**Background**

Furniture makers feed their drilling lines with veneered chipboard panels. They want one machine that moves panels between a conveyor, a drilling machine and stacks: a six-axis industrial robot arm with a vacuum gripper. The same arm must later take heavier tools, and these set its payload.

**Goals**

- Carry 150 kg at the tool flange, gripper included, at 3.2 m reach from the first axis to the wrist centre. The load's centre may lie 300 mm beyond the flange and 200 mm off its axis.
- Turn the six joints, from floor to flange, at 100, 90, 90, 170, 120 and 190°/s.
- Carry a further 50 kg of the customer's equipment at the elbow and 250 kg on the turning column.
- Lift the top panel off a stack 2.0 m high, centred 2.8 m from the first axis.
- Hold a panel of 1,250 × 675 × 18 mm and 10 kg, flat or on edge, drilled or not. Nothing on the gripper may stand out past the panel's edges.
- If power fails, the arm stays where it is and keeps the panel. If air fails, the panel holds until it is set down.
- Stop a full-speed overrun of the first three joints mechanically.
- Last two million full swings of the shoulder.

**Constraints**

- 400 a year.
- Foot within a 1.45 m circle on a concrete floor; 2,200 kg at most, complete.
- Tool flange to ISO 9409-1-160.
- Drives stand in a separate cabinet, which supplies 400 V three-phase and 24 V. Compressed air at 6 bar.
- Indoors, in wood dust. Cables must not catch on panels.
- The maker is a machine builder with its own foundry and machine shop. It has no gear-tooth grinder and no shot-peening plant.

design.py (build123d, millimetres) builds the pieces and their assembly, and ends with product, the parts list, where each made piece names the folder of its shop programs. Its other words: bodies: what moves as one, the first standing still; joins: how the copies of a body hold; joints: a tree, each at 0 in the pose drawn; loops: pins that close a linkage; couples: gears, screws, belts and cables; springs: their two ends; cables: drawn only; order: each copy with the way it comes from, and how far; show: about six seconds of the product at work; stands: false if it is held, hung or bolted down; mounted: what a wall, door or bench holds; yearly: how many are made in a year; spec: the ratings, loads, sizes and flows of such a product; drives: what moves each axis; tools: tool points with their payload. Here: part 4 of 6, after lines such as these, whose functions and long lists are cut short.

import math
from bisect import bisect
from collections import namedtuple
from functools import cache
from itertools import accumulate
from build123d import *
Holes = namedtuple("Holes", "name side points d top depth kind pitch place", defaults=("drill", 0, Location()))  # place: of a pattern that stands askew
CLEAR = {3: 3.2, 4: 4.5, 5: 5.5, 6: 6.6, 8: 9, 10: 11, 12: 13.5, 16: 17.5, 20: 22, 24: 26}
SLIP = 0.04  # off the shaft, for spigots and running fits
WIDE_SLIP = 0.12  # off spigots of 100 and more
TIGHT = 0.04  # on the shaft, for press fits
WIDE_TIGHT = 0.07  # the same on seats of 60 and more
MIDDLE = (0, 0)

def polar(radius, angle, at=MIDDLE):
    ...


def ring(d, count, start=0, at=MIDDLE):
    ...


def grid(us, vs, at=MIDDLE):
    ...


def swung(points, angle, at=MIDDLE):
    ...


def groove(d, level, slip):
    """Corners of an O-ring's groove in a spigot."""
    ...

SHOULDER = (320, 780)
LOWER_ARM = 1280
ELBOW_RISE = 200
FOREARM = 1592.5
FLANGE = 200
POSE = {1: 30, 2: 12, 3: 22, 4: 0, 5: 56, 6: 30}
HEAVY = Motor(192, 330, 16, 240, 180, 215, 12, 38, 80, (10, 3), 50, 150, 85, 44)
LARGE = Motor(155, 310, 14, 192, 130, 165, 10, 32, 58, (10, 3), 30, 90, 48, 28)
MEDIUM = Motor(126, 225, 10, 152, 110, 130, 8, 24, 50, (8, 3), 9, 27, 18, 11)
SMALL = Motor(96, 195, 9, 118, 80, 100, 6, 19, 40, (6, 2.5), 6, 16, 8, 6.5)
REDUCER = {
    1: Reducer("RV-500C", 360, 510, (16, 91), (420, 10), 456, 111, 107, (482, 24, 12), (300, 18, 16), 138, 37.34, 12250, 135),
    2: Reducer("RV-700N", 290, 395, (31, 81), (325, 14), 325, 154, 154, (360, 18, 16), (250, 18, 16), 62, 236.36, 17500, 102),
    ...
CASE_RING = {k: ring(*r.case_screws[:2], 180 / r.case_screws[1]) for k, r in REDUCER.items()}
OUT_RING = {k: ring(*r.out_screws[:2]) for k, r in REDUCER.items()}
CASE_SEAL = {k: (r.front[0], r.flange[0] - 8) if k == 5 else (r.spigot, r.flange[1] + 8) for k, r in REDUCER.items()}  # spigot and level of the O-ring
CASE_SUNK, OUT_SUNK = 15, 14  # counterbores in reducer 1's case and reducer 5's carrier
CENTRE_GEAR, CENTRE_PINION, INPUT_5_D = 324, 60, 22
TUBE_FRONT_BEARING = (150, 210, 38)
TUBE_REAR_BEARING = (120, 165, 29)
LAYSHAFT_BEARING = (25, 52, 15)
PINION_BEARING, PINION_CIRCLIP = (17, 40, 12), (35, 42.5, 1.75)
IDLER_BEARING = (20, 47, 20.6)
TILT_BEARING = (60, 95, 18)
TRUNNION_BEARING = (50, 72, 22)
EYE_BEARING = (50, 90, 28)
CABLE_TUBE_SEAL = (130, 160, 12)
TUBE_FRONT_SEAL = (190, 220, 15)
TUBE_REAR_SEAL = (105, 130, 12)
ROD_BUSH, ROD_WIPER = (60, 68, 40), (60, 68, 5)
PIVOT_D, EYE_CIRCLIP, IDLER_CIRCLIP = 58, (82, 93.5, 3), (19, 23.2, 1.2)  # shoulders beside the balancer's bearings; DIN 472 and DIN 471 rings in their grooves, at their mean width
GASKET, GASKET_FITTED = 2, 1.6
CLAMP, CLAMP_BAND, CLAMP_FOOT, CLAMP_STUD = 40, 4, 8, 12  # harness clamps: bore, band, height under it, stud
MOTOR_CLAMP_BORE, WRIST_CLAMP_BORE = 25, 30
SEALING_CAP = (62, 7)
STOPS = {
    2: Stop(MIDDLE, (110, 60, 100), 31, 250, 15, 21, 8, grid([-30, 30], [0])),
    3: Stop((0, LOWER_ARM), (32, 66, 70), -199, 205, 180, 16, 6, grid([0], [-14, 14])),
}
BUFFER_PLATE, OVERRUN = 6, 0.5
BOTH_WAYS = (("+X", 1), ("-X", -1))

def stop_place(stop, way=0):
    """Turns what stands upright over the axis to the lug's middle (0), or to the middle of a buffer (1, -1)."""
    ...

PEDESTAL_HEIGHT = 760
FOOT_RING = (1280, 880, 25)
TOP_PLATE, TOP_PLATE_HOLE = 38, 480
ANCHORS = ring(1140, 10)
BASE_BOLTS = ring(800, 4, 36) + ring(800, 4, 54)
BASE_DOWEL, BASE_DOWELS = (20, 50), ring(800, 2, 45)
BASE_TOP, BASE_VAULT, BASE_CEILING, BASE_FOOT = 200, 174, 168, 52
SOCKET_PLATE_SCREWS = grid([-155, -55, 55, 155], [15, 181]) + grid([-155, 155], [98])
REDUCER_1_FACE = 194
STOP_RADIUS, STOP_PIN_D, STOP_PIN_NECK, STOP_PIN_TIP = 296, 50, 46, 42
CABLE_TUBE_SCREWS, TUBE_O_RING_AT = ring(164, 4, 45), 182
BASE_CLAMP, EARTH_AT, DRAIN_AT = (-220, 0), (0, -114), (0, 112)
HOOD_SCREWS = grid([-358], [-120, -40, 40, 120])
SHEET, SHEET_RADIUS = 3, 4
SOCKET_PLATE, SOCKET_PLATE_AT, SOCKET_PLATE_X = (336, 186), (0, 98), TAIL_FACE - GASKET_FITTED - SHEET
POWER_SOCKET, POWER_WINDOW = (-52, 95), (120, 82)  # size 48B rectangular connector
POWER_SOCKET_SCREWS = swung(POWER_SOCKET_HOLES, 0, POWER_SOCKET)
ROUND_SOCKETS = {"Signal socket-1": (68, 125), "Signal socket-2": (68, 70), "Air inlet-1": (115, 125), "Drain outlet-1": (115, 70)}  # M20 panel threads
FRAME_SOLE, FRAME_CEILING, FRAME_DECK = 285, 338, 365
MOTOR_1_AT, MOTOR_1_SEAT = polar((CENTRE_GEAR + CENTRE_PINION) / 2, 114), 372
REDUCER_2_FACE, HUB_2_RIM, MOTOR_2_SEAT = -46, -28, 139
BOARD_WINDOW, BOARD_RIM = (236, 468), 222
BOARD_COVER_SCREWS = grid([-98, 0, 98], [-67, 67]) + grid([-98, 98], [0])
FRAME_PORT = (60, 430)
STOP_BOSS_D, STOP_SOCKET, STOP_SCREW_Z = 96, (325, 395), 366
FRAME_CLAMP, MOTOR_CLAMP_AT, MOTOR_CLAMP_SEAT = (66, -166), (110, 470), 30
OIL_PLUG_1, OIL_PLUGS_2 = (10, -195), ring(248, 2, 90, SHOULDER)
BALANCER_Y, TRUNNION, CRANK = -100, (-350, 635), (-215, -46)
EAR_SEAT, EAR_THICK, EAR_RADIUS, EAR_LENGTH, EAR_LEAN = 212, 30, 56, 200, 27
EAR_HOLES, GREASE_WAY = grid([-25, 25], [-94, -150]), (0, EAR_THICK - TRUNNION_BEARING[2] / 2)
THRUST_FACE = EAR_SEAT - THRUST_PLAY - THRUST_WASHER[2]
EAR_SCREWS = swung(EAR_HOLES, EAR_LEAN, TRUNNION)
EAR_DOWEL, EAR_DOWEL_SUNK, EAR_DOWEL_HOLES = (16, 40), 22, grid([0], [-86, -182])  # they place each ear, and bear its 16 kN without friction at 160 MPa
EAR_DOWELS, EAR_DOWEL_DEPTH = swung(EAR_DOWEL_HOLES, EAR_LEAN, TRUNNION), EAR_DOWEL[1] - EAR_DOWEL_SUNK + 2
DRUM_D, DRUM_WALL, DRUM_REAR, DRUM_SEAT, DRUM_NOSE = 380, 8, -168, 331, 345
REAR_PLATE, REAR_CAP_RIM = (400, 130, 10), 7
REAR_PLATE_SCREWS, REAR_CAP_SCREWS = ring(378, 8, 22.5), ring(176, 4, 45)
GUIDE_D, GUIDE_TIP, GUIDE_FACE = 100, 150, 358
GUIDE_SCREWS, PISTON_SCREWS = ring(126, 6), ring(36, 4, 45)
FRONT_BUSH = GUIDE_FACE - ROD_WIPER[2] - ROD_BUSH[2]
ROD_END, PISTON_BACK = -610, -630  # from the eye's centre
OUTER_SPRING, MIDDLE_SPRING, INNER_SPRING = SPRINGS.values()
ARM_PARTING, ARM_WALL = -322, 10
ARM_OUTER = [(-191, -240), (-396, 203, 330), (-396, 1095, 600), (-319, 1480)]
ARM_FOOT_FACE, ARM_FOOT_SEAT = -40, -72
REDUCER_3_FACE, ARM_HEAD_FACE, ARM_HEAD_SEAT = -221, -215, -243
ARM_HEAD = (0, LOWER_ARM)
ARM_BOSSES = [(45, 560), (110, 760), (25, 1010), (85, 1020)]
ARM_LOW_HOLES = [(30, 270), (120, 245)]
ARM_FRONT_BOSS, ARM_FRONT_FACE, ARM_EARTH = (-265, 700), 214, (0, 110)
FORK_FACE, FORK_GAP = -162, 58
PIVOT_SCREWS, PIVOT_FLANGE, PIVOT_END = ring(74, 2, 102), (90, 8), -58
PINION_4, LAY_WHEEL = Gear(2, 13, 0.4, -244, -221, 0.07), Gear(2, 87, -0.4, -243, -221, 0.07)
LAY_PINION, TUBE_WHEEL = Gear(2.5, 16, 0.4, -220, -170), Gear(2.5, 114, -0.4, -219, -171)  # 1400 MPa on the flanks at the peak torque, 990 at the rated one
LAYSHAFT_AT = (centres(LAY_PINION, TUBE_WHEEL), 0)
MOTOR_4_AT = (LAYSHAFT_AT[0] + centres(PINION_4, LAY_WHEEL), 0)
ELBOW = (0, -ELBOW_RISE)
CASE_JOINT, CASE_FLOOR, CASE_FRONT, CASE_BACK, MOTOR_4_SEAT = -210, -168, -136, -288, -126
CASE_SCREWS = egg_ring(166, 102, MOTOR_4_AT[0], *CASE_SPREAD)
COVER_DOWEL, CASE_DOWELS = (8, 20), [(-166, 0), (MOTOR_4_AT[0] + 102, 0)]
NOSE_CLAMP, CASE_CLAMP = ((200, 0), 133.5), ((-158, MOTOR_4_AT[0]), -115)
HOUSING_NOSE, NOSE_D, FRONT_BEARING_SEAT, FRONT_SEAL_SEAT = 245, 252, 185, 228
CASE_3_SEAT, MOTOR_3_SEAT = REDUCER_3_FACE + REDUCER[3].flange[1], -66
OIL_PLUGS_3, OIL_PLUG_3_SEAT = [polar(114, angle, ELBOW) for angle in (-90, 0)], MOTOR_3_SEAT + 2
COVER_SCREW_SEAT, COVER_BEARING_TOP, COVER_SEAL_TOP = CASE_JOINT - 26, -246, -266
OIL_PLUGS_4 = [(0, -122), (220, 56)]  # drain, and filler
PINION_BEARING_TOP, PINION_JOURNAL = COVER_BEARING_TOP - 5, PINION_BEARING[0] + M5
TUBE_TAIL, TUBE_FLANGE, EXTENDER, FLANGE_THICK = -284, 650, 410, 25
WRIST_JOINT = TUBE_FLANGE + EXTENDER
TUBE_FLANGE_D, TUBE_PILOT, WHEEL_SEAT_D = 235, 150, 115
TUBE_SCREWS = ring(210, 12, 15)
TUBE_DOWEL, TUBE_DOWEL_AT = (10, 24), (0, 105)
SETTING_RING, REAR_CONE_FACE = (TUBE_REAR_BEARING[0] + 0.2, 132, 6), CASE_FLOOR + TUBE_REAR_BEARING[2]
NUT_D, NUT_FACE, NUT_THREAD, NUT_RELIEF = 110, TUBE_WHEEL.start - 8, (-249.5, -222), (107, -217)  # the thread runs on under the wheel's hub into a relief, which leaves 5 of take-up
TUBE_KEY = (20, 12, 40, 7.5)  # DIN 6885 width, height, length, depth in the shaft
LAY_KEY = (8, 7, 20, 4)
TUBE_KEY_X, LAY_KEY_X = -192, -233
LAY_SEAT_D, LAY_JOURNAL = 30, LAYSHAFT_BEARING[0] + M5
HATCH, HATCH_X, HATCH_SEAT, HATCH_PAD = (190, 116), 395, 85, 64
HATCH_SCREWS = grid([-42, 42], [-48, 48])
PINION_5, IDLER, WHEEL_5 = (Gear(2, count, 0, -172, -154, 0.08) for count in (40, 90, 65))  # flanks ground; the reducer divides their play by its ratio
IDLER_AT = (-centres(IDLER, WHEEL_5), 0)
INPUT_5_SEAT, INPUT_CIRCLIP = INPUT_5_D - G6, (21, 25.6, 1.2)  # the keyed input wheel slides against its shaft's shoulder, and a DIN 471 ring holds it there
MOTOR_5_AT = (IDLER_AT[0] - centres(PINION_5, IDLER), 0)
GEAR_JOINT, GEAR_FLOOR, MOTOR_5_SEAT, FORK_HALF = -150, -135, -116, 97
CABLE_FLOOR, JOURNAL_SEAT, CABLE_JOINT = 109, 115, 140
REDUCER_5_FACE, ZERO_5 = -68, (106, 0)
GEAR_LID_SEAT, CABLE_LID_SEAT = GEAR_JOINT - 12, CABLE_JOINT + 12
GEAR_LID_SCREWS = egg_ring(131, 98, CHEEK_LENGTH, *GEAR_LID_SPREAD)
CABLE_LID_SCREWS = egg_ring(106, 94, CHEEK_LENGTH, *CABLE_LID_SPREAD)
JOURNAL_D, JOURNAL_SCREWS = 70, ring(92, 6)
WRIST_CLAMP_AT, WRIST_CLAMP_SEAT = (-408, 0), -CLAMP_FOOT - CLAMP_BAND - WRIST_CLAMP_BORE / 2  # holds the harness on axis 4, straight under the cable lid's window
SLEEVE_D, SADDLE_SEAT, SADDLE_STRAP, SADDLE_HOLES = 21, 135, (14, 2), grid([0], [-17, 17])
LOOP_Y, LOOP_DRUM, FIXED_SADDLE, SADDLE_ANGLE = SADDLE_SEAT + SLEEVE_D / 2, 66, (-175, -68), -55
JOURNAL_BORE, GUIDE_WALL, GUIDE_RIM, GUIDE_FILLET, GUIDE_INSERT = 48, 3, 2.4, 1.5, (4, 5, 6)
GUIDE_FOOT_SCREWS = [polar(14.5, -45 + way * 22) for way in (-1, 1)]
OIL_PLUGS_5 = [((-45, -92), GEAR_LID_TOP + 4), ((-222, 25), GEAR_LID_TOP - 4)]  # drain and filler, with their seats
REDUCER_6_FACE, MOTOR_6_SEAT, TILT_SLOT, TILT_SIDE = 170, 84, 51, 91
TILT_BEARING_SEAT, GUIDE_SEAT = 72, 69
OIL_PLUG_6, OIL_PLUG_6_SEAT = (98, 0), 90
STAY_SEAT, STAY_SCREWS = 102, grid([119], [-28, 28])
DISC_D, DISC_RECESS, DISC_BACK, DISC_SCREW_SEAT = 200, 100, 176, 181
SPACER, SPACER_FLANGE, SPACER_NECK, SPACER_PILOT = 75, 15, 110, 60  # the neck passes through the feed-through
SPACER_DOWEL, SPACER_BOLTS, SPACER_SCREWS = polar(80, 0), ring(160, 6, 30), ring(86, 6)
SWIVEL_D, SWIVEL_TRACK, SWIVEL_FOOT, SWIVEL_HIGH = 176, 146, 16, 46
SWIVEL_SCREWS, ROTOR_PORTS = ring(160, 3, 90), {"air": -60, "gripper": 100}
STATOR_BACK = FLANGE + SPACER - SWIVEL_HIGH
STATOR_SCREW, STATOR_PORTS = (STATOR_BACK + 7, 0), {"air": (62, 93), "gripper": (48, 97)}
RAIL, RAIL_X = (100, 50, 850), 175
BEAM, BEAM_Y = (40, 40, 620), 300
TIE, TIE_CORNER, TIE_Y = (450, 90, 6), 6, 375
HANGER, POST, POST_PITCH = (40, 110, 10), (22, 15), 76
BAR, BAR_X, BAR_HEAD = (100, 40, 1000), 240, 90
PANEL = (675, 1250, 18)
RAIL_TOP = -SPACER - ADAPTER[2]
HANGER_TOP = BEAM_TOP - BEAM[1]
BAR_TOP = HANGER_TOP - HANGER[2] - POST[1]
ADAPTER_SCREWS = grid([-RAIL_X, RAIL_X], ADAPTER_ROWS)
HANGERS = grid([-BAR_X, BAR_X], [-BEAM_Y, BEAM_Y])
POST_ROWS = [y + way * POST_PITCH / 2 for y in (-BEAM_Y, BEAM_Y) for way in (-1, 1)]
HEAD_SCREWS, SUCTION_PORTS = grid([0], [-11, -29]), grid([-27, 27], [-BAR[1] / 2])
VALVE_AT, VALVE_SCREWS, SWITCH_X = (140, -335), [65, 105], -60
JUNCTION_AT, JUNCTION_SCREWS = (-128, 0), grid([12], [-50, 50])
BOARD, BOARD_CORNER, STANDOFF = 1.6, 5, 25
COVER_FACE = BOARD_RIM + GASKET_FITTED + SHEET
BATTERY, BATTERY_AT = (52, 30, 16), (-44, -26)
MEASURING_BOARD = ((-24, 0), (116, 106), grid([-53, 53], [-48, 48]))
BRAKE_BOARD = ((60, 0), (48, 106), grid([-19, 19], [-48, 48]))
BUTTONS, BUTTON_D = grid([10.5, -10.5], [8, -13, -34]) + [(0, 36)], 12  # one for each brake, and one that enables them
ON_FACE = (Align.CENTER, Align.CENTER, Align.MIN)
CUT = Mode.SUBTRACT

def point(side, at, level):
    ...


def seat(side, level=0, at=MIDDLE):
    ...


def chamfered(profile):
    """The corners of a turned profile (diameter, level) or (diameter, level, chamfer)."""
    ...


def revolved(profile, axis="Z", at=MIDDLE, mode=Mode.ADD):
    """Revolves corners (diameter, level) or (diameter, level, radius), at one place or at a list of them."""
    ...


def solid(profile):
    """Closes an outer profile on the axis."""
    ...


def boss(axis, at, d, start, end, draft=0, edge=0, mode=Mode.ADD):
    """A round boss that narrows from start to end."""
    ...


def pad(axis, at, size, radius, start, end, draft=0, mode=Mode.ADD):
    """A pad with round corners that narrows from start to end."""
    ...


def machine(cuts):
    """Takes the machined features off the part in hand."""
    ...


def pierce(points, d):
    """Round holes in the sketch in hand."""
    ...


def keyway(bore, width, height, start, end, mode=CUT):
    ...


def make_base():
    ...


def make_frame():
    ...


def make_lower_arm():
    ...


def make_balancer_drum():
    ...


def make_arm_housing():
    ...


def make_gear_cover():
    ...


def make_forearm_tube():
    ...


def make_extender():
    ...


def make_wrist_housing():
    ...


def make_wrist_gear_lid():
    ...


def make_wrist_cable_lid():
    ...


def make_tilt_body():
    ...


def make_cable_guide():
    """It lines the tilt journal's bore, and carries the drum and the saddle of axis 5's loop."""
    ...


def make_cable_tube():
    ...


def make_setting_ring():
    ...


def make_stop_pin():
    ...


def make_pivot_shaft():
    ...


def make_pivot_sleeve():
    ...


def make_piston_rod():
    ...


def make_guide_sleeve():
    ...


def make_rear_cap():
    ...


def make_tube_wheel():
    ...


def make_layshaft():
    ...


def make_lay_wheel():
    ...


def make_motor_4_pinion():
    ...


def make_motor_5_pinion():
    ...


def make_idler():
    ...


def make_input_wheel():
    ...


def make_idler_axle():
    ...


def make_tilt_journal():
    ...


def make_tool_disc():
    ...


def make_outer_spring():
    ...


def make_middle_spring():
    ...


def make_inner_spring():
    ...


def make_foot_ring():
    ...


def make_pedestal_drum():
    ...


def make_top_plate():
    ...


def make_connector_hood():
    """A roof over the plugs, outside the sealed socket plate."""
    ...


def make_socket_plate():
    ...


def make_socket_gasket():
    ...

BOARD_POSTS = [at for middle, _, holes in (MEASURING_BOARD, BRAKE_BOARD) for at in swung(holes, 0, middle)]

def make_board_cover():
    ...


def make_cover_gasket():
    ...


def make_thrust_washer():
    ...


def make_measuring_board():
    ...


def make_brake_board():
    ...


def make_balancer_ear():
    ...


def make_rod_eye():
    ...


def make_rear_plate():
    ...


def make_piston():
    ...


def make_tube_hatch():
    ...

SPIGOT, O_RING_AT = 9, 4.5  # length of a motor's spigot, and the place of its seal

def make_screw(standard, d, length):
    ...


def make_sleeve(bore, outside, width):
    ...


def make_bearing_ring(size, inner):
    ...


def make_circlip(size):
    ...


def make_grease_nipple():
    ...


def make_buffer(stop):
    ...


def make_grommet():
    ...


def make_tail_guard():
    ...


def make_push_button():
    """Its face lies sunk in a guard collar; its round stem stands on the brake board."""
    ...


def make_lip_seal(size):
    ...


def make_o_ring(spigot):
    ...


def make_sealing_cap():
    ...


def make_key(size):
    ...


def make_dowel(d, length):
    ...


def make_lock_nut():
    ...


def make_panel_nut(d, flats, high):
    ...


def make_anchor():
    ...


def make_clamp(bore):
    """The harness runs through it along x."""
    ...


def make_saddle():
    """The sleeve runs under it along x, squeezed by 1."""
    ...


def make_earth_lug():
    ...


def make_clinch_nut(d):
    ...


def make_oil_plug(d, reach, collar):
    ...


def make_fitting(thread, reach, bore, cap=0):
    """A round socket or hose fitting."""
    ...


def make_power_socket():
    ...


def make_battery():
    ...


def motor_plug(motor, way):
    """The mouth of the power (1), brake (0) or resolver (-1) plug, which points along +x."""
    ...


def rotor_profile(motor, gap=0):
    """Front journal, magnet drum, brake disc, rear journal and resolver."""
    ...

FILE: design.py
@cache
def make_motor(motor):
    """The case; its flange face is at 0 and the shaft points to -z."""
    side, notch = motor.square, motor.circle / math.sqrt(8) - motor.screw
    step, slip = motor.length - 0.22 * side, WIDE_SLIP if motor.spigot > 130 else SLIP
    with BuildPart() as part:
        with BuildSketch():
            Rectangle(side, side)
            Circle(motor.corner / 2, mode=Mode.INTERSECT)
            pierce(ring(motor.circle, 4, 45), CLEAR[motor.screw])
        extrude(amount=motor.plate)
        with BuildSketch(Plane.XY.offset(motor.plate)):
            Rectangle(side - 4, side - 4)
            Rectangle(math.sqrt(8) * notch + 14, math.sqrt(8) * notch + 14, rotation=45, mode=Mode.INTERSECT)
            pierce(ring(motor.circle, 4, 45), 2.1 * motor.screw)
        extrude(amount=step - motor.plate)
        with Locations((0, 0, 0.36 * motor.length)), PolarLocations(side / 2 - 2, 4), GridLocations(0, side / 10, 1, 3):
            Box(6, side / 24, 0.45 * motor.length, mode=CUT)
        pad("Z", (-0.08 * side, 0), (0.56 * side, 0.64 * side), 0.1 * side, step, motor.length, 3)
        for way in (-1, 0, 1):
            mouth, y, z = motor_plug(motor, way)
            boss("X", (y, z), (0.17 if way else 0.09) * side, 0.1 * side, mouth)
        revolved(solid([(motor.spigot - 1.5, -SPIGOT), (motor.spigot - slip, 1 - SPIGOT), *groove(motor.spigot, -O_RING_AT, slip), (motor.spigot - slip, 0)]))
        revolved(rotor_profile(motor, 1), mode=CUT)
    return part.part


@cache
def make_rotor(motor):
    with BuildPart() as part:
        revolved(rotor_profile(motor))
        revolved(chamfered(solid([(motor.shaft + 0.02, -motor.reach, 1), (motor.shaft + 0.02, -SPIGOT)])))
        keyway(motor.shaft, *motor.key, 4 - motor.reach, -14, Mode.ADD)
    return part.part


def carrier_wall(reducer, gap):
    d, (start, end) = reducer.out - SLIP + 2 * gap, reducer.flange
    return [(d, start + 4 - gap), (d + 14, start + 4 - gap), (d + 14, end - 4 + gap), (d, end - 4 + gap)]


def make_reducer_case(axis):
    r = REDUCER[axis]
    with BuildPart() as part:
        revolved(chamfered([(r.out + SLIP, r.front[1]), (r.front[0] - WIDE_SLIP, r.front[1], 1), (r.front[0] - WIDE_SLIP, r.flange[0]), (r.outside, r.flange[0], 1), (r.outside, r.flange[1], 1),
                            (r.spigot - WIDE_SLIP, r.flange[1]), (r.spigot - WIDE_SLIP, r.back, 1), (r.out + SLIP, r.back), *carrier_wall(r, SLIP)[::-1]]))
        revolved(groove(*CASE_SEAL[axis], 0), mode=CUT)
        if r.back > r.length:  # where the case turns, a shield on it covers the crank gears
            add(Pos(0, 0, r.length + 1) * make_sleeve(300 if axis == 1 else r.centre, r.out + 2, r.back - r.length - 1))
        machine([Holes("screw holes", "-Z", CASE_RING[axis], CLEAR[r.case_screws[2]], r.flange[0], r.flange[1] - r.flange[0])])
        if axis == 1:
            machine([Holes("counterbores", "-Z", CASE_RING[1], 20, r.flange[0], CASE_SUNK, "spot")])
    return part.part


def make_reducer_carrier(axis):
    r = REDUCER[axis]
    screw = r.out_screws[2]
    inside = [(r.centre, r.length), (r.centre, 20), (0, 20), (0, 0)]
    if axis == 1:
        inside = [(190, r.length), (190, r.length - 8), (206, r.length - 8), (206, r.length - 20), (r.centre, r.length - 20), (r.centre, 0)]
    if axis == 5:
        inside[1:1] = [(r.centre, 70 + SLIP), (r.centre + 14, 70 + SLIP), (r.centre + 14, 58 - SLIP), (r.centre, 58 - SLIP)]
    with BuildPart() as part:
        revolved(chamfered([(r.out - WIDE_SLIP, 0, 1), (r.out - WIDE_SLIP, 7), (r.out - SLIP, 9), *carrier_wall(r, 0), (r.out - SLIP, r.length), *inside]))
        if axis == 5:
            machine([Holes("screw holes", "+Z", OUT_RING[5], CLEAR[screw], r.length, r.length), Holes("counterbores", "+Z", OUT_RING[5], 15, r.length, OUT_SUNK, "spot")])
        else:
            machine([Holes("output threads", "-Z", OUT_RING[axis], screw, 0, 2.2 * screw, "spot")])
        if axis == 3:  # the three-lobed recess over its cranks
            boss("Z", MIDDLE, 96, 0, 3, mode=CUT)
            boss("Z", ring(90, 3, 30), 58, 0, 3, mode=CUT)
    return part.part


def make_centre_gear():
    foot, top = REDUCER[1].length - 20 + SLIP, REDUCER[1].back
    with BuildPart() as part:
        revolved([(142, foot), (206 - 2 * SLIP, foot), (206 - 2 * SLIP, foot + 11.9), (190 - 2 * SLIP, foot + 11.9), (190 - 2 * SLIP, top + 1), (CENTRE_GEAR, top + 1), (CENTRE_GEAR, top + 25), (142, top + 25)])
    return part.part


def make_input_gear(motor, d, length):
    """A reducer's input gear, from its motor's flange face."""
    with BuildPart() as part:
        revolved(chamfered([(0, -length), (d, -length, 1), (d, -12, 1), (motor.shaft, -12, 0.8), (motor.shaft, -motor.reach - 1), (0, -motor.reach - 1)]))
        keyway(motor.shaft, motor.key[0], motor.key[1] + 0.3, -motor.reach, -12)
    return part.part


def make_input_shaft():
    end, journal = REDUCER_5_FACE - WHEEL_5.start, REDUCER[5].centre - 2 * SLIP
    with BuildPart() as part:
        collar = [(journal, 58), (journal + 14, 58), (journal + 14, 70), (journal, 70)]  # its bearing in the carrier
        ring_groove = [(INPUT_5_SEAT, end), (INPUT_CIRCLIP[0], end), (INPUT_CIRCLIP[0], end + 1.3), (INPUT_5_SEAT, end + 1.3)]
        revolved(chamfered(solid([(journal, 21), *collar, (journal, end - 22), (INPUT_5_SEAT, end - 22), *ring_groove, (INPUT_5_SEAT, end + 4, 1)])))
        keyway(INPUT_5_D, 6, 2.5, end - 20, end - 2, Mode.ADD)
    return part.part


def make_rail_cap():
    with BuildPart() as part:
        pad("Z", MIDDLE, RAIL[:2], 3, 0, 5)
        for at in grid([-26.5, 26.5], [0]):
            pad("Z", at, (35 + 2 * TIGHT, 40 + 2 * TIGHT), 4 + TIGHT, -10, 0)
    return part.part


EJECTOR_PORT, GAUGE_PORT = (0, 50, 34), (0, 22, 26)


def make_ejector():
    """Closes both chambers of a bar's end, and draws the air out of them."""
    with BuildPart() as part:
        pad("Y", (0, -BAR[1] / 2), BAR[:2], 4, 0, BAR_HEAD)
        pad("Z", (0, BAR_HEAD / 2), (76, 80), 14, 0, 16, 12)
        boss("Z", EJECTOR_PORT[:2], 20, 16, EJECTOR_PORT[2])
        boss("Z", GAUGE_PORT[:2], 10, 16, GAUGE_PORT[2])
        machine([Holes("screw holes", "+Y", HEAD_SCREWS, CLEAR[6], BAR_HEAD, BAR_HEAD), Holes("counterbores", "+Y", HEAD_SCREWS, 11, BAR_HEAD, 22, "spot"),
                 Holes("suction ports", "-Y", SUCTION_PORTS, 24, 0, 60, "spot"), Holes("exhausts", "+Y", SUCTION_PORTS, 10, BAR_HEAD, 30)])
    return part.part


VALVE_BOX, JUNCTION_BOX, SWITCH_BOX = (170, 160, 66), (44, 150, 26), (32, 32, 30)
VALVE_THREADS = [(x - VALVE_AT[0], -TIE_Y - VALVE_AT[1]) for x in VALVE_SCREWS]


def make_box(size, threads, hollow=None):
    with BuildPart() as part:
        Box(*size, align=ON_FACE)
        fillet(part.edges().filter_by(Axis.Z), 5)
        machine([Holes("threads", "-Z", threads, 6, 0, 13, "spot")])
        if hollow:
            boss("Z", hollow, 20, 0, 10, mode=CUT)
    return part.part


def swivel_track(gap):
    d, start, end = SWIVEL_TRACK + 2 * gap, SWIVEL_FOOT + 9 - gap, SWIVEL_HIGH - 8 + gap
    return [(d, SWIVEL_FOOT + 1), (d, start), (d + 10, start), (d + 10, end), (d, end), (d, SWIVEL_HIGH)]


def make_swivel_rotor():
    with BuildPart() as part:
        revolved([(SPACER_NECK, 0), (SWIVEL_D, 0), (SWIVEL_D, SWIVEL_FOOT), (SWIVEL_TRACK, SWIVEL_FOOT), *swivel_track(0)[1:], (SPACER_NECK, SWIVEL_HIGH)])
        machine([Holes("threads", "-Z", SWIVEL_SCREWS, 6, 0, 13, "spot")])
    return part.part


def make_swivel_stator():
    """Drawn in its place on the tilt body."""
    with BuildPart() as part:
        pad("X", (30, 76), (84, 2 * (STAY_SEAT - 76)), 4, STATOR_BACK, STATOR_BACK + 14)
        boss("X", MIDDLE, SWIVEL_D - 4, STATOR_BACK, STATOR_BACK + 14, mode=CUT)
        revolved([(d, FLANGE + SPACER - level) for d, level in (*swivel_track(SLIP), (SWIVEL_D, SWIVEL_HIGH), (SWIVEL_D, SWIVEL_FOOT + 1))], "X")
        machine([Holes("thread", "+Z", [STATOR_SCREW], 6, STAY_SEAT, 11, "spot")])
    return part.part


def make_panel():
    with BuildPart() as part:
        Box(*PANEL, align=ON_FACE)
    return part.part


# ======== Where the links stand

BASE = Pos(0, 0, PEDESTAL_HEIGHT) * Rot(0, 0, -POSE[1])
FLOOR = Rot(0, 0, -POSE[1])
FRAME = Pos(0, 0, PEDESTAL_HEIGHT)
ARM = FRAME * Pos(point("Y", SHOULDER, 0)) * Rot(0, POSE[2], 0)
HOUSING = ARM * Pos(0, 0, LOWER_ARM) * Rot(0, POSE[3], 0) * Pos(0, 0, ELBOW_RISE)
TUBE = HOUSING * Rot(POSE[4], 0, 0)
WRIST = TUBE * Pos(FOREARM, 0, 0)
TILT = WRIST * Rot(0, POSE[5], 0)
TOOL = TILT * Rot(POSE[6], 0, 0)
GRIPPER = TOOL * seat("-X", FLANGE) * Rot(0, 0, -90)


def balancer(axis_2):
    """From the trunnions to the eye: distance and slope."""
    x, z = (a - b for a, b in zip(swung([CRANK], -axis_2, SHOULDER)[0], TRUNNION))
    return math.hypot(x, z), math.degrees(math.atan2(z, x))


EYE_REACH, DRUM_SLOPE = balancer(POSE[2])
DRUM = FRAME * Pos(point("Y", TRUNNION, BALANCER_Y)) * Rot(0, -DRUM_SLOPE, 0)
ROD = DRUM * Pos(EYE_REACH, 0, 0)


def in_mesh(a, b, turn):
    """The turn of gear b, which lies along +x from gear a."""
    return 180 + (180 - turn * a.teeth) / b.teeth


LAY_TURN, IDLER_TURN = in_mesh(TUBE_WHEEL, LAY_PINION, POSE[4]), in_mesh(PINION_5, IDLER, 0)
LAYSHAFT = HOUSING * seat("+X", 0, LAYSHAFT_AT) * Rot(0, 0, LAY_TURN)
ROTOR_4_TURN, WHEEL_5_TURN = in_mesh(LAY_WHEEL, PINION_4, LAY_TURN), in_mesh(IDLER, WHEEL_5, IDLER_TURN)
IDLER_AXLE = WRIST * seat("+Y", 0, IDLER_AT)
BOARDS = FRAME * seat("-Y", COVER_FACE, BOARD_WINDOW)
MOTOR = {1: LARGE, 2: HEAVY, 3: LARGE, 4: LARGE, 5: MEDIUM, 6: SMALL}
MOTOR_PLACE = {
    1: FRAME * seat("+Z", MOTOR_1_SEAT, MOTOR_1_AT) * Rot(0, 0, 90),
    2: FRAME * seat("+Y", MOTOR_2_SEAT, SHOULDER) * Rot(0, 0, 180),
    3: HOUSING * seat("+Y", MOTOR_3_SEAT, ELBOW),
    4: HOUSING * seat("+X", MOTOR_4_SEAT, MOTOR_4_AT) * Rot(0, 0, -90),
    5: WRIST * seat("+Y", MOTOR_5_SEAT, MOTOR_5_AT) * Rot(0, 0, 180),
    6: TILT * seat("-X", MOTOR_6_SEAT) * Rot(0, 0, 90),
}
ROTOR_PLACE = MOTOR_PLACE | {4: MOTOR_PLACE[4] * Rot(0, 0, 90 + ROTOR_4_TURN), 5: MOTOR_PLACE[5] * Rot(0, 0, 180)}
REDUCER_PLACE = {
    1: FRAME * seat("+Z", REDUCER_1_FACE),
    2: FRAME * seat("+Y", REDUCER_2_FACE, SHOULDER),
    3: HOUSING * seat("+Y", REDUCER_3_FACE, ELBOW),
    5: WRIST * seat("-Y", REDUCER_5_FACE),
    6: TILT * seat("-X", REDUCER_6_FACE),
}
CARRIER_PLACE = {
    1: BASE * seat("+Z", REDUCER_1_FACE),
    2: ARM * seat("+Y", REDUCER_2_FACE),
    3: ARM * seat("+Y", REDUCER_3_FACE, ARM_HEAD),
    5: TILT * seat("-Y", REDUCER_5_FACE),
    6: TOOL * seat("-X", REDUCER_6_FACE),
}
BOTH_SIDES = (("-Y", -1), ("+Y", 1))
EJECTORS = [GRIPPER * Pos(x, 0, BAR_TOP) * Rot(0, 0, turn) * Pos(0, BAR[2] / 2 + GASKET_FITTED, 0) for turn in (180, 0) for x in (-BAR_X, BAR_X)]
LINKS = ["base", "frame", "lower arm", "arm housing", "forearm", "tilt body", "flange"]
MOTOR_LINK = {1: "frame", 2: "frame", 3: "arm housing", 4: "arm housing", 5: "forearm", 6: "tilt body"}


def places(link, side, level, points=(MIDDLE,)):
    return [link * seat(side, level, at) for at in points]


def screws_of_motor(axis):
    return places(MOTOR_PLACE[axis], "+Z", MOTOR[axis].plate, ring(MOTOR[axis].circle, 4, 45))


def screws_of_case(axis, sunk=0):
    return places(REDUCER_PLACE[axis], "-Z", REDUCER[axis].flange[0] + sunk, CASE_RING[axis])


BUFFERS = {axis: [ARM * stop_place(stop, way) * seat(side, -way * stop.size[2] / 2, (stop.y, stop.radius)) for side, way in BOTH_WAYS] for axis, stop in STOPS.items()}
SADDLES = [WRIST * seat("+Y", SADDLE_SEAT, FIXED_SADDLE), TILT * seat("+Y", SADDLE_SEAT, polar(LOOP_DRUM, SADDLE_ANGLE)) * Rot(0, 0, 90 - SADDLE_ANGLE)]
# Screws: body, standard, thread, length, places. Cap screws are class 12.9, the others 8.8.
CAP, BUTTON = "ISO4762", "ISO7380"
SCREWS = {
    "Base bolt": ("base", "ISO4017", 24, 90, places(BASE, "+Z", BASE_FOOT + 4, BASE_BOLTS)),
    "Hood screw": ("base", BUTTON, 8, 16, places(BASE, "+Z", BASE_TOP, HOOD_SCREWS)),
    "Socket plate screw": ("base", BUTTON, 6, 16, places(BASE, "-X", SOCKET_PLATE_X, SOCKET_PLATE_SCREWS)),
    "Power socket screw": ("base", CAP, 6, 12, places(BASE, "-X", SOCKET_PLATE_X - 4, POWER_SOCKET_SCREWS)),
    "Earth screw": ("base", CAP, 6, 12, places(BASE, "-Z", BASE_CEILING - 1, [EARTH_AT])),
    "Cable tube screw": ("base", CAP, 6, 16, places(BASE, "-Z", BASE_CEILING - 6, CABLE_TUBE_SCREWS)),
    "Carrier 1 screw": ("base", CAP, 16, 55, places(BASE, "-Z", BASE_CEILING, OUT_RING[1])),
    "Case 1 screw": ("frame", CAP, 12, 80, screws_of_case(1, CASE_SUNK)),
    "Case 2 screw": ("frame", CAP, 16, 75, screws_of_case(2)),
    "Motor 1 screw": ("frame", CAP, 10, 30, screws_of_motor(1)),
    "Motor 2 screw": ("frame", CAP, 12, 30, screws_of_motor(2)),
    "Stop pin screw": ("frame", "ISO4026", 10, 20, places(FRAME, "+X", STOP_RADIUS + STOP_PIN_NECK / 2 + 20, [(0, STOP_SCREW_Z)])),
    "Ear screw": ("frame", CAP, 20, 60, [p for side, way in BOTH_SIDES for p in places(FRAME, side, BALANCER_Y + way * (EAR_SEAT + EAR_THICK), EAR_SCREWS)]),
    "Board cover screw": ("frame", BUTTON, 6, 16, places(BOARDS, "-Z", 0, BOARD_COVER_SCREWS)),
    "Board screw": ("frame", CAP, 3, 8, places(BOARDS, "+Z", STANDOFF + BOARD, BOARD_POSTS)),
    "Carrier 2 screw": ("lower arm", CAP, 16, 55, places(ARM, "-Y", ARM_FOOT_SEAT, OUT_RING[2])),
    "Carrier 3 screw": ("lower arm", CAP, 12, 45, places(ARM, "-Y", ARM_HEAD_SEAT, swung(OUT_RING[3], 0, ARM_HEAD))),
    "Pivot screw": ("lower arm", CAP, 8, 20, places(ARM, "-Y", FORK_FACE - PIVOT_FLANGE[1], swung(PIVOT_SCREWS, 0, CRANK))),
    "Sleeve screw": ("lower arm", CAP, 12, 130, places(ARM, "-Y", FORK_FACE - PIVOT_FLANGE[1], [CRANK])),
    "Block buffer screw": ("lower arm", CAP, STOPS[2].screw, 20, [p for buffer in BUFFERS[2] for p in places(buffer, "+Z", BUFFER_PLATE, STOPS[2].screws)]),
    "Buffer screw": ("lower arm", CAP, STOPS[3].screw, 16, [p for buffer in BUFFERS[3] for p in places(buffer, "+Z", BUFFER_PLATE, STOPS[3].screws)]),
    "Arm earth screw": ("lower arm", CAP, 6, 12, places(ARM, "-Y", ARM_FOOT_SEAT - 1, [ARM_EARTH])),
    "Rear plate screw": ("drum", CAP, 10, 25, places(DRUM, "-X", DRUM_REAR - REAR_PLATE[2], REAR_PLATE_SCREWS)),
    "Rear cap screw": ("drum", CAP, 6, 16, places(DRUM, "-X", DRUM_REAR - REAR_PLATE[2] - REAR_CAP_RIM, REAR_CAP_SCREWS)),
    "Guide screw": ("drum", CAP, 8, 25, places(DRUM, "+X", GUIDE_FACE, GUIDE_SCREWS)),
    "Piston screw": ("rod", CAP, 10, 40, places(ROD, "-X", PISTON_BACK, PISTON_SCREWS)),
    "Case 3 screw": ("arm housing", CAP, 12, 65, screws_of_case(3)),
    "Motor 3 screw": ("arm housing", CAP, 10, 25, screws_of_motor(3)),
    "Motor 4 screw": ("arm housing", CAP, 10, 30, screws_of_motor(4)),
    "Gear cover screw": ("arm housing", CAP, 8, 40, places(HOUSING, "-X", COVER_SCREW_SEAT, CASE_SCREWS)),
    "Hatch screw": ("forearm", BUTTON, 6, 12, [p for side, way in BOTH_SIDES for p in places(TUBE, side, way * (HATCH_SEAT + SHEET), swung(HATCH_SCREWS, 0, (HATCH_X, 0)))]),
    "Extender screw": ("forearm", CAP, 12, 45, places(TUBE, "-X", TUBE_FLANGE - FLANGE_THICK, TUBE_SCREWS)),
    "Wrist screw": ("forearm", CAP, 12, 45, places(TUBE, "-X", WRIST_JOINT - FLANGE_THICK, TUBE_SCREWS)),
    "Case 5 screw": ("forearm", CAP, 8, 30, places(REDUCER_PLACE[5], "+Z", REDUCER[5].flange[1], CASE_RING[5])),
    "Motor 5 screw": ("forearm", CAP, 8, 20, screws_of_motor(5)),
    "Journal screw": ("forearm", BUTTON, 8, 20, places(WRIST, "+Y", JOURNAL_SEAT + 7, JOURNAL_SCREWS)),
    "Gear lid screw": ("forearm", CAP, 8, 25, places(WRIST, "-Y", GEAR_LID_SEAT, GEAR_LID_SCREWS)),
    "Cable lid screw": ("forearm", CAP, 8, 25, places(WRIST, "+Y", CABLE_LID_SEAT, CABLE_LID_SCREWS)),
    "Saddle screw": ("forearm", BUTTON, 4, 8, places(SADDLES[0], "+Z", SADDLE_STRAP[1], SADDLE_HOLES)),
    "Guide saddle screw": ("tilt body", CAP, 4, 8, places(SADDLES[1], "+Z", SADDLE_STRAP[1], SADDLE_HOLES)),
    "Cable guide screw": ("tilt body", CAP, 4, 12, places(TILT, "+Y", GUIDE_SEAT + GUIDE_WALL, GUIDE_FOOT_SCREWS)),
    "Carrier 5 screw": ("tilt body", CAP, 8, 75, places(CARRIER_PLACE[5], "+Z", REDUCER[5].length - OUT_SUNK, OUT_RING[5])),
    "Case 6 screw": ("tilt body", CAP, 8, 35, screws_of_case(6)),
    "Motor 6 screw": ("tilt body", CAP, 6, 16, screws_of_motor(6)),
    "Stay screw": ("tilt body", BUTTON, 6, 12, places(TILT, "+Z", STAY_SEAT + SHEET, [*STAY_SCREWS, STATOR_SCREW])),
    "Carrier 6 screw": ("flange", CAP, 10, 30, places(TOOL, "+X", DISC_SCREW_SEAT, OUT_RING[6])),
    "Tool screw": ("flange", CAP, 12, 35, places(GRIPPER, "-Z", -SPACER_FLANGE, SPACER_BOLTS)),
    "Spacer screw": ("flange", CAP, 10, 35, places(GRIPPER, "-Z", RAIL_TOP, SPACER_SCREWS)),
    "Swivel screw": ("flange", CAP, 6, 25, places(GRIPPER, "-Z", RAIL_TOP, SWIVEL_SCREWS)),
    "Adapter screw": ("flange", CAP, 8, 30, places(GRIPPER, "+Z", -SPACER, ADAPTER_SCREWS)),
    "Tie screw": ("flange", CAP, 8, 20, places(GRIPPER, "+Z", RAIL_TOP + TIE[2], grid([-RAIL_X, RAIL_X], [-TIE_Y, TIE_Y]))),
    "Beam screw": ("flange", CAP, 10, 60, places(GRIPPER, "-Z", HANGER_TOP, grid([-RAIL_X, RAIL_X], [-BEAM_Y, BEAM_Y]))),
    "Hanger screw": ("flange", CAP, 8, 25, places(GRIPPER, "-Z", HANGER_TOP - HANGER[2], HANGERS)),
    "Post screw": ("flange", CAP, 8, 45, places(GRIPPER, "+Z", HANGER_TOP, grid([-BAR_X, BAR_X], POST_ROWS))),
    "Ejector screw": ("flange", CAP, 6, 80, [p for ejector in EJECTORS for p in places(ejector, "+Y", BAR_HEAD - 22, HEAD_SCREWS)]),
    "Valve screw": ("flange", CAP, 6, 16, places(GRIPPER, "-Z", RAIL_TOP, [*grid(VALVE_SCREWS, [-TIE_Y]), (SWITCH_X, TIE_Y)])),
    "Junction screw": ("flange", CAP, 6, 25, places(GRIPPER, "-Z", RAIL_TOP, swung(JUNCTION_SCREWS, 0, JUNCTION_AT))),
}
OIL_PLUGS = [
    FRAME * seat("+Z", FRAME_DECK - 1, OIL_PLUG_1),
    *places(FRAME, "+Y", MOTOR_2_SEAT, OIL_PLUGS_2),
    *places(HOUSING, "+Y", OIL_PLUG_3_SEAT, OIL_PLUGS_3),
    *places(HOUSING, "-X", CASE_BACK + 2, OIL_PLUGS_4),
    *[WRIST * seat("-Y", level, at) for at, level in OIL_PLUGS_5],
]
SMALL_OIL_PLUGS = [TILT * seat(side, way * OIL_PLUG_6_SEAT, OIL_PLUG_6) for side, way in (("+Z", 1), ("-Z", -1))]

EARS = [FRAME * seat("+Y", BALANCER_Y - EAR_SEAT - EAR_THICK, TRUNNION) * Rot(0, 0, 180 - EAR_LEAN), FRAME * seat("-Y", BALANCER_Y + EAR_SEAT + EAR_THICK, TRUNNION) * Rot(0, 0, EAR_LEAN)]
NIPPLES = [ear * seat("+Y", EAR_RADIUS, GREASE_WAY) for ear in EARS]
EARTH_LUGS = [("base", BASE * seat("-Z", BASE_CEILING, EARTH_AT) * Rot(0, 0, 90)), ("lower arm", ARM * seat("-Y", ARM_FOOT_SEAT, ARM_EARTH) * Rot(0, 0, 180))]
SQUEEZE = (GASKET - GASKET_FITTED) / 2
CLAMPS = [
    ("frame", FRAME * seat("+Z", FRAME_DECK, FRAME_CLAMP) * Rot(0, 0, -68)),
    *[("lower arm", ARM * seat("+Y", ARM_OUTER[1][0] + ARM_WALL, at) * Rot(0, 0, -90)) for at in (ARM_LOW_HOLES[0], ARM_BOSSES[2])],
    ("arm housing", HOUSING * seat("+Z", NOSE_CLAMP[1], NOSE_CLAMP[0]) * Rot(0, 0, 110)),  # set askew, so that the elbow's hose bends on 160 with the arm folded back
    ("arm housing", HOUSING * seat("-Z", CASE_CLAMP[1], CASE_CLAMP[0]) * Rot(0, 0, 155)),
]
MOTOR_CLAMP = FRAME * seat("-X", MOTOR_CLAMP_SEAT, MOTOR_CLAMP_AT) * Rot(0, 0, 90)
WRIST_CLAMP = WRIST * seat("+Y", WRIST_CLAMP_SEAT, WRIST_CLAMP_AT)
# Bearings: catalogue name, size, grams, places
BEARINGS = {
    "Trunnion bearing": ("sealed needle roller bearing NA4910-2RSR C3, with grease groove", TRUNNION_BEARING, 290, [DRUM * seat(side, way * EAR_SEAT) for side, way in BOTH_SIDES]),
    "Eye bearing": ("sealed spherical roller bearing BS2-2210-2RS", EYE_BEARING, 700, [ROD * seat("-Y", EYE_BEARING[2] / 2)]),
    "Front bearing": ("taper roller bearing 32930", TUBE_FRONT_BEARING, 3900, [HOUSING * seat("+X", FRONT_BEARING_SEAT)]),
    "Rear bearing": ("taper roller bearing 32924", TUBE_REAR_BEARING, 1800, [HOUSING * seat("+X", CASE_FLOOR)]),
    "Layshaft bearing": ("cylindrical roller bearing NJ205 C3", LAYSHAFT_BEARING, 140, [LAYSHAFT * seat("+Z", CASE_FLOOR), LAYSHAFT * seat("-Z", COVER_BEARING_TOP)]),
    "Pinion bearing": ("cylindrical roller bearing NU203 C3", PINION_BEARING, 70, [HOUSING * seat("-X", PINION_BEARING_TOP, MOTOR_4_AT)]),
    "Idler bearing": ("double-row angular-contact bearing 3204 C3", IDLER_BEARING, 160, [IDLER_AXLE * Pos(0, 0, IDLER.start)]),
    "Tilt bearing": ("deep-groove ball bearing 6012-2RS C3", TILT_BEARING, 420, [TILT * seat("+Y", TILT_BEARING_SEAT)]),
}


def copies(spots, piece):
    return [spot * piece for spot in spots]


def screws(name):
    return copies(SCREWS[name][4], make_screw(*SCREWS[name][1:4]))


def rings(name, inner):
    return copies(BEARINGS[name][3], make_bearing_ring(BEARINGS[name][1], inner))


if __name__ == "__main__":
    assembly = Compound(children=[
        FLOOR * make_foot_ring(),  # Foot ring-1
        FLOOR * Pos(0, 0, FOOT_RING[2]) * make_pedestal_drum(),  # Pedestal drum-1
        BASE * Pos(0, 0, -TOP_PLATE) * make_top_plate(),  # Top plate-1
        *copies(places(FLOOR, "+Z", FOOT_RING[2], ANCHORS), make_anchor()),  # Anchor
        BASE * make_base(),  # Base-1
        *copies(places(BASE, "+Z", -BASE_DOWEL[1] / 2, BASE_DOWELS), make_dowel(*BASE_DOWEL)),  # Base dowel
        *copies(places(BASE, "+Z", BASE_FOOT, BASE_BOLTS), make_sleeve(25, 44, 4)),  # Base washer
        BASE * make_connector_hood(),  # Connector hood-1
        BASE * seat("+X", SOCKET_PLATE_X) * make_socket_plate(),  # Socket plate-1
        BASE * seat("+X", SOCKET_PLATE_X + SHEET - SQUEEZE) * make_socket_gasket(),  # Socket gasket-1
        *copies(places(BASE, "+X", SOCKET_PLATE_X + SHEET, POWER_SOCKET_SCREWS), make_clinch_nut(6)),  # Socket nut
        BASE * seat("-X", SOCKET_PLATE_X, POWER_SOCKET) * make_power_socket(),  # Power socket-1
        *copies(places(BASE, "-X", SOCKET_PLATE_X, ROUND_SOCKETS.values())[:2], make_fitting(20, 12, 10)),  # Signal socket
        BASE * seat("-X", SOCKET_PLATE_X, ROUND_SOCKETS["Air inlet-1"]) * make_fitting(20, 12, 12),  # Air inlet-1
        BASE * seat("-X", SOCKET_PLATE_X, ROUND_SOCKETS["Drain outlet-1"]) * make_fitting(20, 12, 12, cap=4),  # Drain outlet-1
        BASE * seat("-Z", BASE_CEILING, DRAIN_AT) * make_fitting(16, 12, 12),  # Drain fitting-1
        *copies(places(BASE, "+X", SOCKET_PLATE_X + SHEET, ROUND_SOCKETS.values()), make_panel_nut(20, 26, 5)),  # Panel nut
        BASE * make_cable_tube(),  # Cable tube-1
        BASE * Pos(0, 0, TUBE_O_RING_AT) * make_o_ring(CABLE_TUBE_SEAL[0]),  # Tube O-ring-1
        *copies([place for _, place in EARTH_LUGS], make_earth_lug()),  # Earth lug
        BASE * seat("-Z", BASE_VAULT, BASE_CLAMP) * make_clamp(78),  # Base clamp-1
        *copies([place for _, place in CLAMPS], make_clamp(CLAMP)),  # Harness clamp
        MOTOR_CLAMP * make_clamp(MOTOR_CLAMP_BORE),  # Motor clamp-1
        WRIST_CLAMP * make_clamp(WRIST_CLAMP_BORE),  # Wrist clamp-1
        *copies(SADDLES, make_saddle()),  # Saddle
        FRAME * make_frame(),  # Frame-1
        FRAME * Pos(0, 0, FRAME_CEILING + 2) * make_lip_seal(CABLE_TUBE_SEAL),  # Cable tube seal-1
        FRAME * Pos(STOP_RADIUS, 0, 0) * make_stop_pin(),  # Stop pin-1
        BOARDS * make_board_cover(),  # Board cover-1
        BOARDS * Pos(0, 0, SHEET - SQUEEZE) * make_cover_gasket(),  # Cover gasket-1
        *copies(places(BOARDS, "-Z", 0, swung(BUTTONS, 0, BRAKE_BOARD[0])), make_push_button()),  # Push button
        *copies(places(BOARDS, "+Z", SHEET, swung(BUTTONS, 0, BRAKE_BOARD[0])), make_panel_nut(BUTTON_D, 14, 3)),  # Button nut
        *copies(places(BOARDS, "+Z", 0, BOARD_POSTS), make_sleeve(3, 4.2, STANDOFF)),  # Standoff
        BOARDS * Pos(*MEASURING_BOARD[0], STANDOFF) * make_measuring_board(),  # Measuring board-1
        BOARDS * Pos(*BRAKE_BOARD[0], STANDOFF) * make_brake_board(),  # Brake board-1
        BOARDS * Pos(*BATTERY_AT, SHEET) * make_battery(),  # Battery-1
        FRAME * seat("+X", 92, FRAME_PORT) * make_grommet(),  # Grommet-1
        *copies(EARS, make_balancer_ear()),  # Balancer ear
        *copies([p for side, way in BOTH_SIDES for p in places(FRAME, side, BALANCER_Y + way * (EAR_SEAT - EAR_DOWEL_SUNK), EAR_DOWELS)], make_dowel(*EAR_DOWEL)),  # Ear dowel
        *copies(NIPPLES, make_grease_nipple()),  # Grease nipple
        *copies([DRUM * seat(side, way * THRUST_FACE) for side, way in BOTH_SIDES], make_thrust_washer()),  # Thrust washer
        *copies([DRUM * seat(side, way * (EAR_SEAT + EAR_THICK - SEALING_CAP[1])) for side, way in BOTH_SIDES], make_sealing_cap()),  # Sealing cap
        DRUM * make_balancer_drum(),  # Balancer drum-1
        DRUM * seat("-X", DRUM_REAR) * make_rear_plate(),  # Rear plate-1
        DRUM * seat("-X", DRUM_REAR - REAR_PLATE[2]) * make_rear_cap(),  # Rear cap-1
        DRUM * seat("+X") * make_guide_sleeve(),  # Guide sleeve-1
        *copies([DRUM * seat("+X", GUIDE_TIP), DRUM * seat("+X", FRONT_BUSH)], make_sleeve(ROD_BUSH[0], ROD_BUSH[1] + WIDE_TIGHT, ROD_BUSH[2])),  # Rod bush
        DRUM * seat("-X", GUIDE_FACE) * make_sleeve(ROD_WIPER[0], ROD_WIPER[1] + 0.2, ROD_WIPER[2]),  # Rod wiper-1
        DRUM * seat("-X", OUTER_SPRING.on_drum) * make_outer_spring(),  # Outer spring-1
        DRUM * seat("-X", MIDDLE_SPRING.on_drum) * make_middle_spring(),  # Middle spring-1
        DRUM * seat("-X", INNER_SPRING.on_drum) * make_inner_spring(),  # Inner spring-1
        ROD * seat("+X") * make_piston(),  # Piston-1
        ROD * seat("+X") * make_piston_rod(),  # Piston rod-1
        ROD * seat("-Y") * make_rod_eye(),  # Rod eye-1
        ROD * seat("-Y", -EYE_BEARING[2] / 2) * make_circlip(EYE_CIRCLIP),  # Eye circlip-1
        ARM * make_lower_arm(),  # Lower arm-1
        ARM * seat("+Y", 0, CRANK) * make_pivot_shaft(),  # Pivot shaft-1
        ARM * seat("+Y", 0, CRANK) * make_pivot_sleeve(),  # Pivot sleeve-1
        *copies(BUFFERS[2], make_buffer(STOPS[2])),  # Block buffer
        *copies(BUFFERS[3], make_buffer(STOPS[3])),  # Buffer
        HOUSING * make_arm_housing(),  # Arm housing-1
        HOUSING * make_gear_cover(),  # Gear cover-1
        *copies(places(HOUSING, "-X", CASE_JOINT + 12, CASE_DOWELS), make_dowel(*COVER_DOWEL)),  # Cover dowel
        HOUSING * seat("+X", FRONT_SEAL_SEAT) * make_lip_seal(TUBE_FRONT_SEAL),  # Front seal-1
        HOUSING * seat("-X", COVER_SEAL_TOP - 2) * make_lip_seal(TUBE_REAR_SEAL),  # Rear seal-1
        ROTOR_PLACE[4] * Pos(0, 0, -MOTOR_4_SEAT) * make_motor_4_pinion(),  # Motor 4 pinion-1
        LAYSHAFT * make_layshaft(),  # Layshaft-1
        LAYSHAFT * make_lay_wheel(),  # Lay wheel-1
        LAYSHAFT * seat("+X", LAY_SEAT_D / 2 - LAY_KEY[3], (0, LAY_KEY_X)) * Rot(0, 0, 90) * make_key(LAY_KEY),  # Layshaft key-1
        TUBE * make_forearm_tube(),  # Forearm tube-1
        TUBE * seat("+X") * make_tube_wheel(),  # Tube wheel-1
        TUBE * seat("+Y", WHEEL_SEAT_D / 2 - TUBE_KEY[3], (TUBE_KEY_X, 0)) * make_key(TUBE_KEY),  # Tube key-1
        TUBE * seat("+X", REAR_CONE_FACE) * make_setting_ring(),  # Setting ring-1
        TUBE * seat("-X", NUT_FACE) * make_lock_nut(),  # Lock nut-1
        *copies([TUBE * seat(side, way * HATCH_SEAT, (HATCH_X, 0)) for side, way in BOTH_SIDES], make_tube_hatch()),  # Tube hatch
        TUBE * make_extender(),  # Extender-1
        *copies([TUBE * seat("+X", joint - TUBE_DOWEL[1] / 2, TUBE_DOWEL_AT) for joint in (TUBE_FLANGE, WRIST_JOINT)], make_dowel(*TUBE_DOWEL)),  # Tube dowel
        TUBE * seat("-X", TUBE_TAIL) * make_tail_guard(),  # Tail guard-1
        WRIST * make_wrist_housing(),  # Wrist housing-1
        WRIST * make_wrist_gear_lid(),  # Wrist gear lid-1
        WRIST * make_wrist_cable_lid(),  # Wrist cable lid-1
        WRIST * seat("+Y", 0, MOTOR_5_AT) * make_motor_5_pinion(),  # Motor 5 pinion-1
        IDLER_AXLE * make_idler_axle(),  # Idler axle-1
        IDLER_AXLE * seat("-Z", IDLER.start) * make_circlip(IDLER_CIRCLIP),  # Idler circlip-1
        IDLER_AXLE * Rot(0, 0, IDLER_TURN) * make_idler(),  # Idler-1
        WRIST * seat("+Y") * Rot(0, 0, WHEEL_5_TURN) * make_input_wheel(),  # Input wheel-1
        WRIST * seat("-Y", WHEEL_5.start) * make_circlip(INPUT_CIRCLIP),  # Input circlip-1
        WRIST * seat("+Y") * make_tilt_journal(),  # Tilt journal-1
        TILT * make_tilt_body(),  # Tilt body-1
        TILT * make_cable_guide(),  # Cable guide-1
        *copies(places(SADDLES[1], "+Z", 0, SADDLE_HOLES), make_sleeve(*GUIDE_INSERT[:2], -GUIDE_INSERT[2])),  # Guide insert
        TOOL * seat("+X") * make_tool_disc(),  # Tool disc-1
        *copies(OIL_PLUGS, make_oil_plug(16, 12, 21)),  # Oil plug
        *copies(SMALL_OIL_PLUGS, make_oil_plug(10, 8, 14)),  # Small oil plug
        *[MOTOR_PLACE[axis] * make_motor(LARGE) for axis in (1, 3, 4)],  # Large motor
        *[ROTOR_PLACE[axis] * make_rotor(LARGE) for axis in (1, 3, 4)],  # Large rotor
        *copies([MOTOR_PLACE[axis] * Pos(0, 0, -O_RING_AT) for axis in (1, 3, 4)], make_o_ring(LARGE.spigot)),  # Large O-ring
        MOTOR_PLACE[2] * make_motor(HEAVY),  # Heavy motor-1
        ROTOR_PLACE[2] * make_rotor(HEAVY),  # Heavy rotor-1
        MOTOR_PLACE[2] * Pos(0, 0, -O_RING_AT) * make_o_ring(HEAVY.spigot),  # Heavy O-ring-1
        MOTOR_PLACE[5] * make_motor(MEDIUM),  # Medium motor-1
        ROTOR_PLACE[5] * make_rotor(MEDIUM),  # Medium rotor-1
        MOTOR_PLACE[5] * Pos(0, 0, -O_RING_AT) * make_o_ring(MEDIUM.spigot),  # Medium O-ring-1
        MOTOR_PLACE[6] * make_motor(SMALL),  # Small motor-1
        ROTOR_PLACE[6] * make_rotor(SMALL),  # Small rotor-1
        MOTOR_PLACE[6] * Pos(0, 0, -O_RING_AT) * make_o_ring(SMALL.spigot),  # Small O-ring-1
        REDUCER_PLACE[1] * make_reducer_case(1),  # Reducer 1 case-1
        CARRIER_PLACE[1] * make_reducer_carrier(1),  # Reducer 1 carrier-1
        REDUCER_PLACE[2] * make_reducer_case(2),  # Reducer 2 case-1
        CARRIER_PLACE[2] * make_reducer_carrier(2),  # Reducer 2 carrier-1
        REDUCER_PLACE[3] * make_reducer_case(3),  # Reducer 3 case-1
        CARRIER_PLACE[3] * make_reducer_carrier(3),  # Reducer 3 carrier-1
        REDUCER_PLACE[5] * make_reducer_case(5),  # Reducer 5 case-1
        CARRIER_PLACE[5] * make_reducer_carrier(5),  # Reducer 5 carrier-1
        REDUCER_PLACE[6] * make_reducer_case(6),  # Reducer 6 case-1
        CARRIER_PLACE[6] * make_reducer_carrier(6),  # Reducer 6 carrier-1
        REDUCER_PLACE[1] * Pos(0, 0, CASE_SEAL[1][1]) * make_o_ring(CASE_SEAL[1][0]),  # Case 1 O-ring-1
        REDUCER_PLACE[2] * Pos(0, 0, CASE_SEAL[2][1]) * make_o_ring(CASE_SEAL[2][0]),  # Case 2 O-ring-1
        REDUCER_PLACE[3] * Pos(0, 0, CASE_SEAL[3][1]) * make_o_ring(CASE_SEAL[3][0]),  # Case 3 O-ring-1
        REDUCER_PLACE[5] * Pos(0, 0, CASE_SEAL[5][1]) * make_o_ring(CASE_SEAL[5][0]),  # Case 5 O-ring-1
        REDUCER_PLACE[6] * Pos(0, 0, CASE_SEAL[6][1]) * make_o_ring(CASE_SEAL[6][0]),  # Case 6 O-ring-1
        REDUCER_PLACE[1] * make_centre_gear(),  # Centre gear-1
        MOTOR_PLACE[1] * make_input_gear(LARGE, CENTRE_PINION - 0.4, 66),  # Reducer 1 input-1
        MOTOR_PLACE[2] * make_input_gear(HEAVY, REDUCER[2].centre - 2, 154),  # Reducer 2 input-1
        MOTOR_PLACE[3] * make_input_gear(LARGE, REDUCER[3].centre - 2, 125),  # Reducer 3 input-1
        REDUCER_PLACE[5] * Rot(0, 0, -WHEEL_5_TURN) * make_input_shaft(),  # Reducer 5 input-1
        MOTOR_PLACE[6] * make_input_gear(SMALL, REDUCER[6].centre - 2, 62),  # Reducer 6 input-1
        *rings("Trunnion bearing", inner=True),  # Trunnion bearing inner
        *rings("Trunnion bearing", inner=False),  # Trunnion bearing outer
        *rings("Eye bearing", inner=True),  # Eye bearing inner
        *rings("Eye bearing", inner=False),  # Eye bearing outer
        *rings("Front bearing", inner=True),  # Front bearing inner
        *rings("Front bearing", inner=False),  # Front bearing outer
        *rings("Rear bearing", inner=True),  # Rear bearing inner
        *rings("Rear bearing", inner=False),  # Rear bearing outer
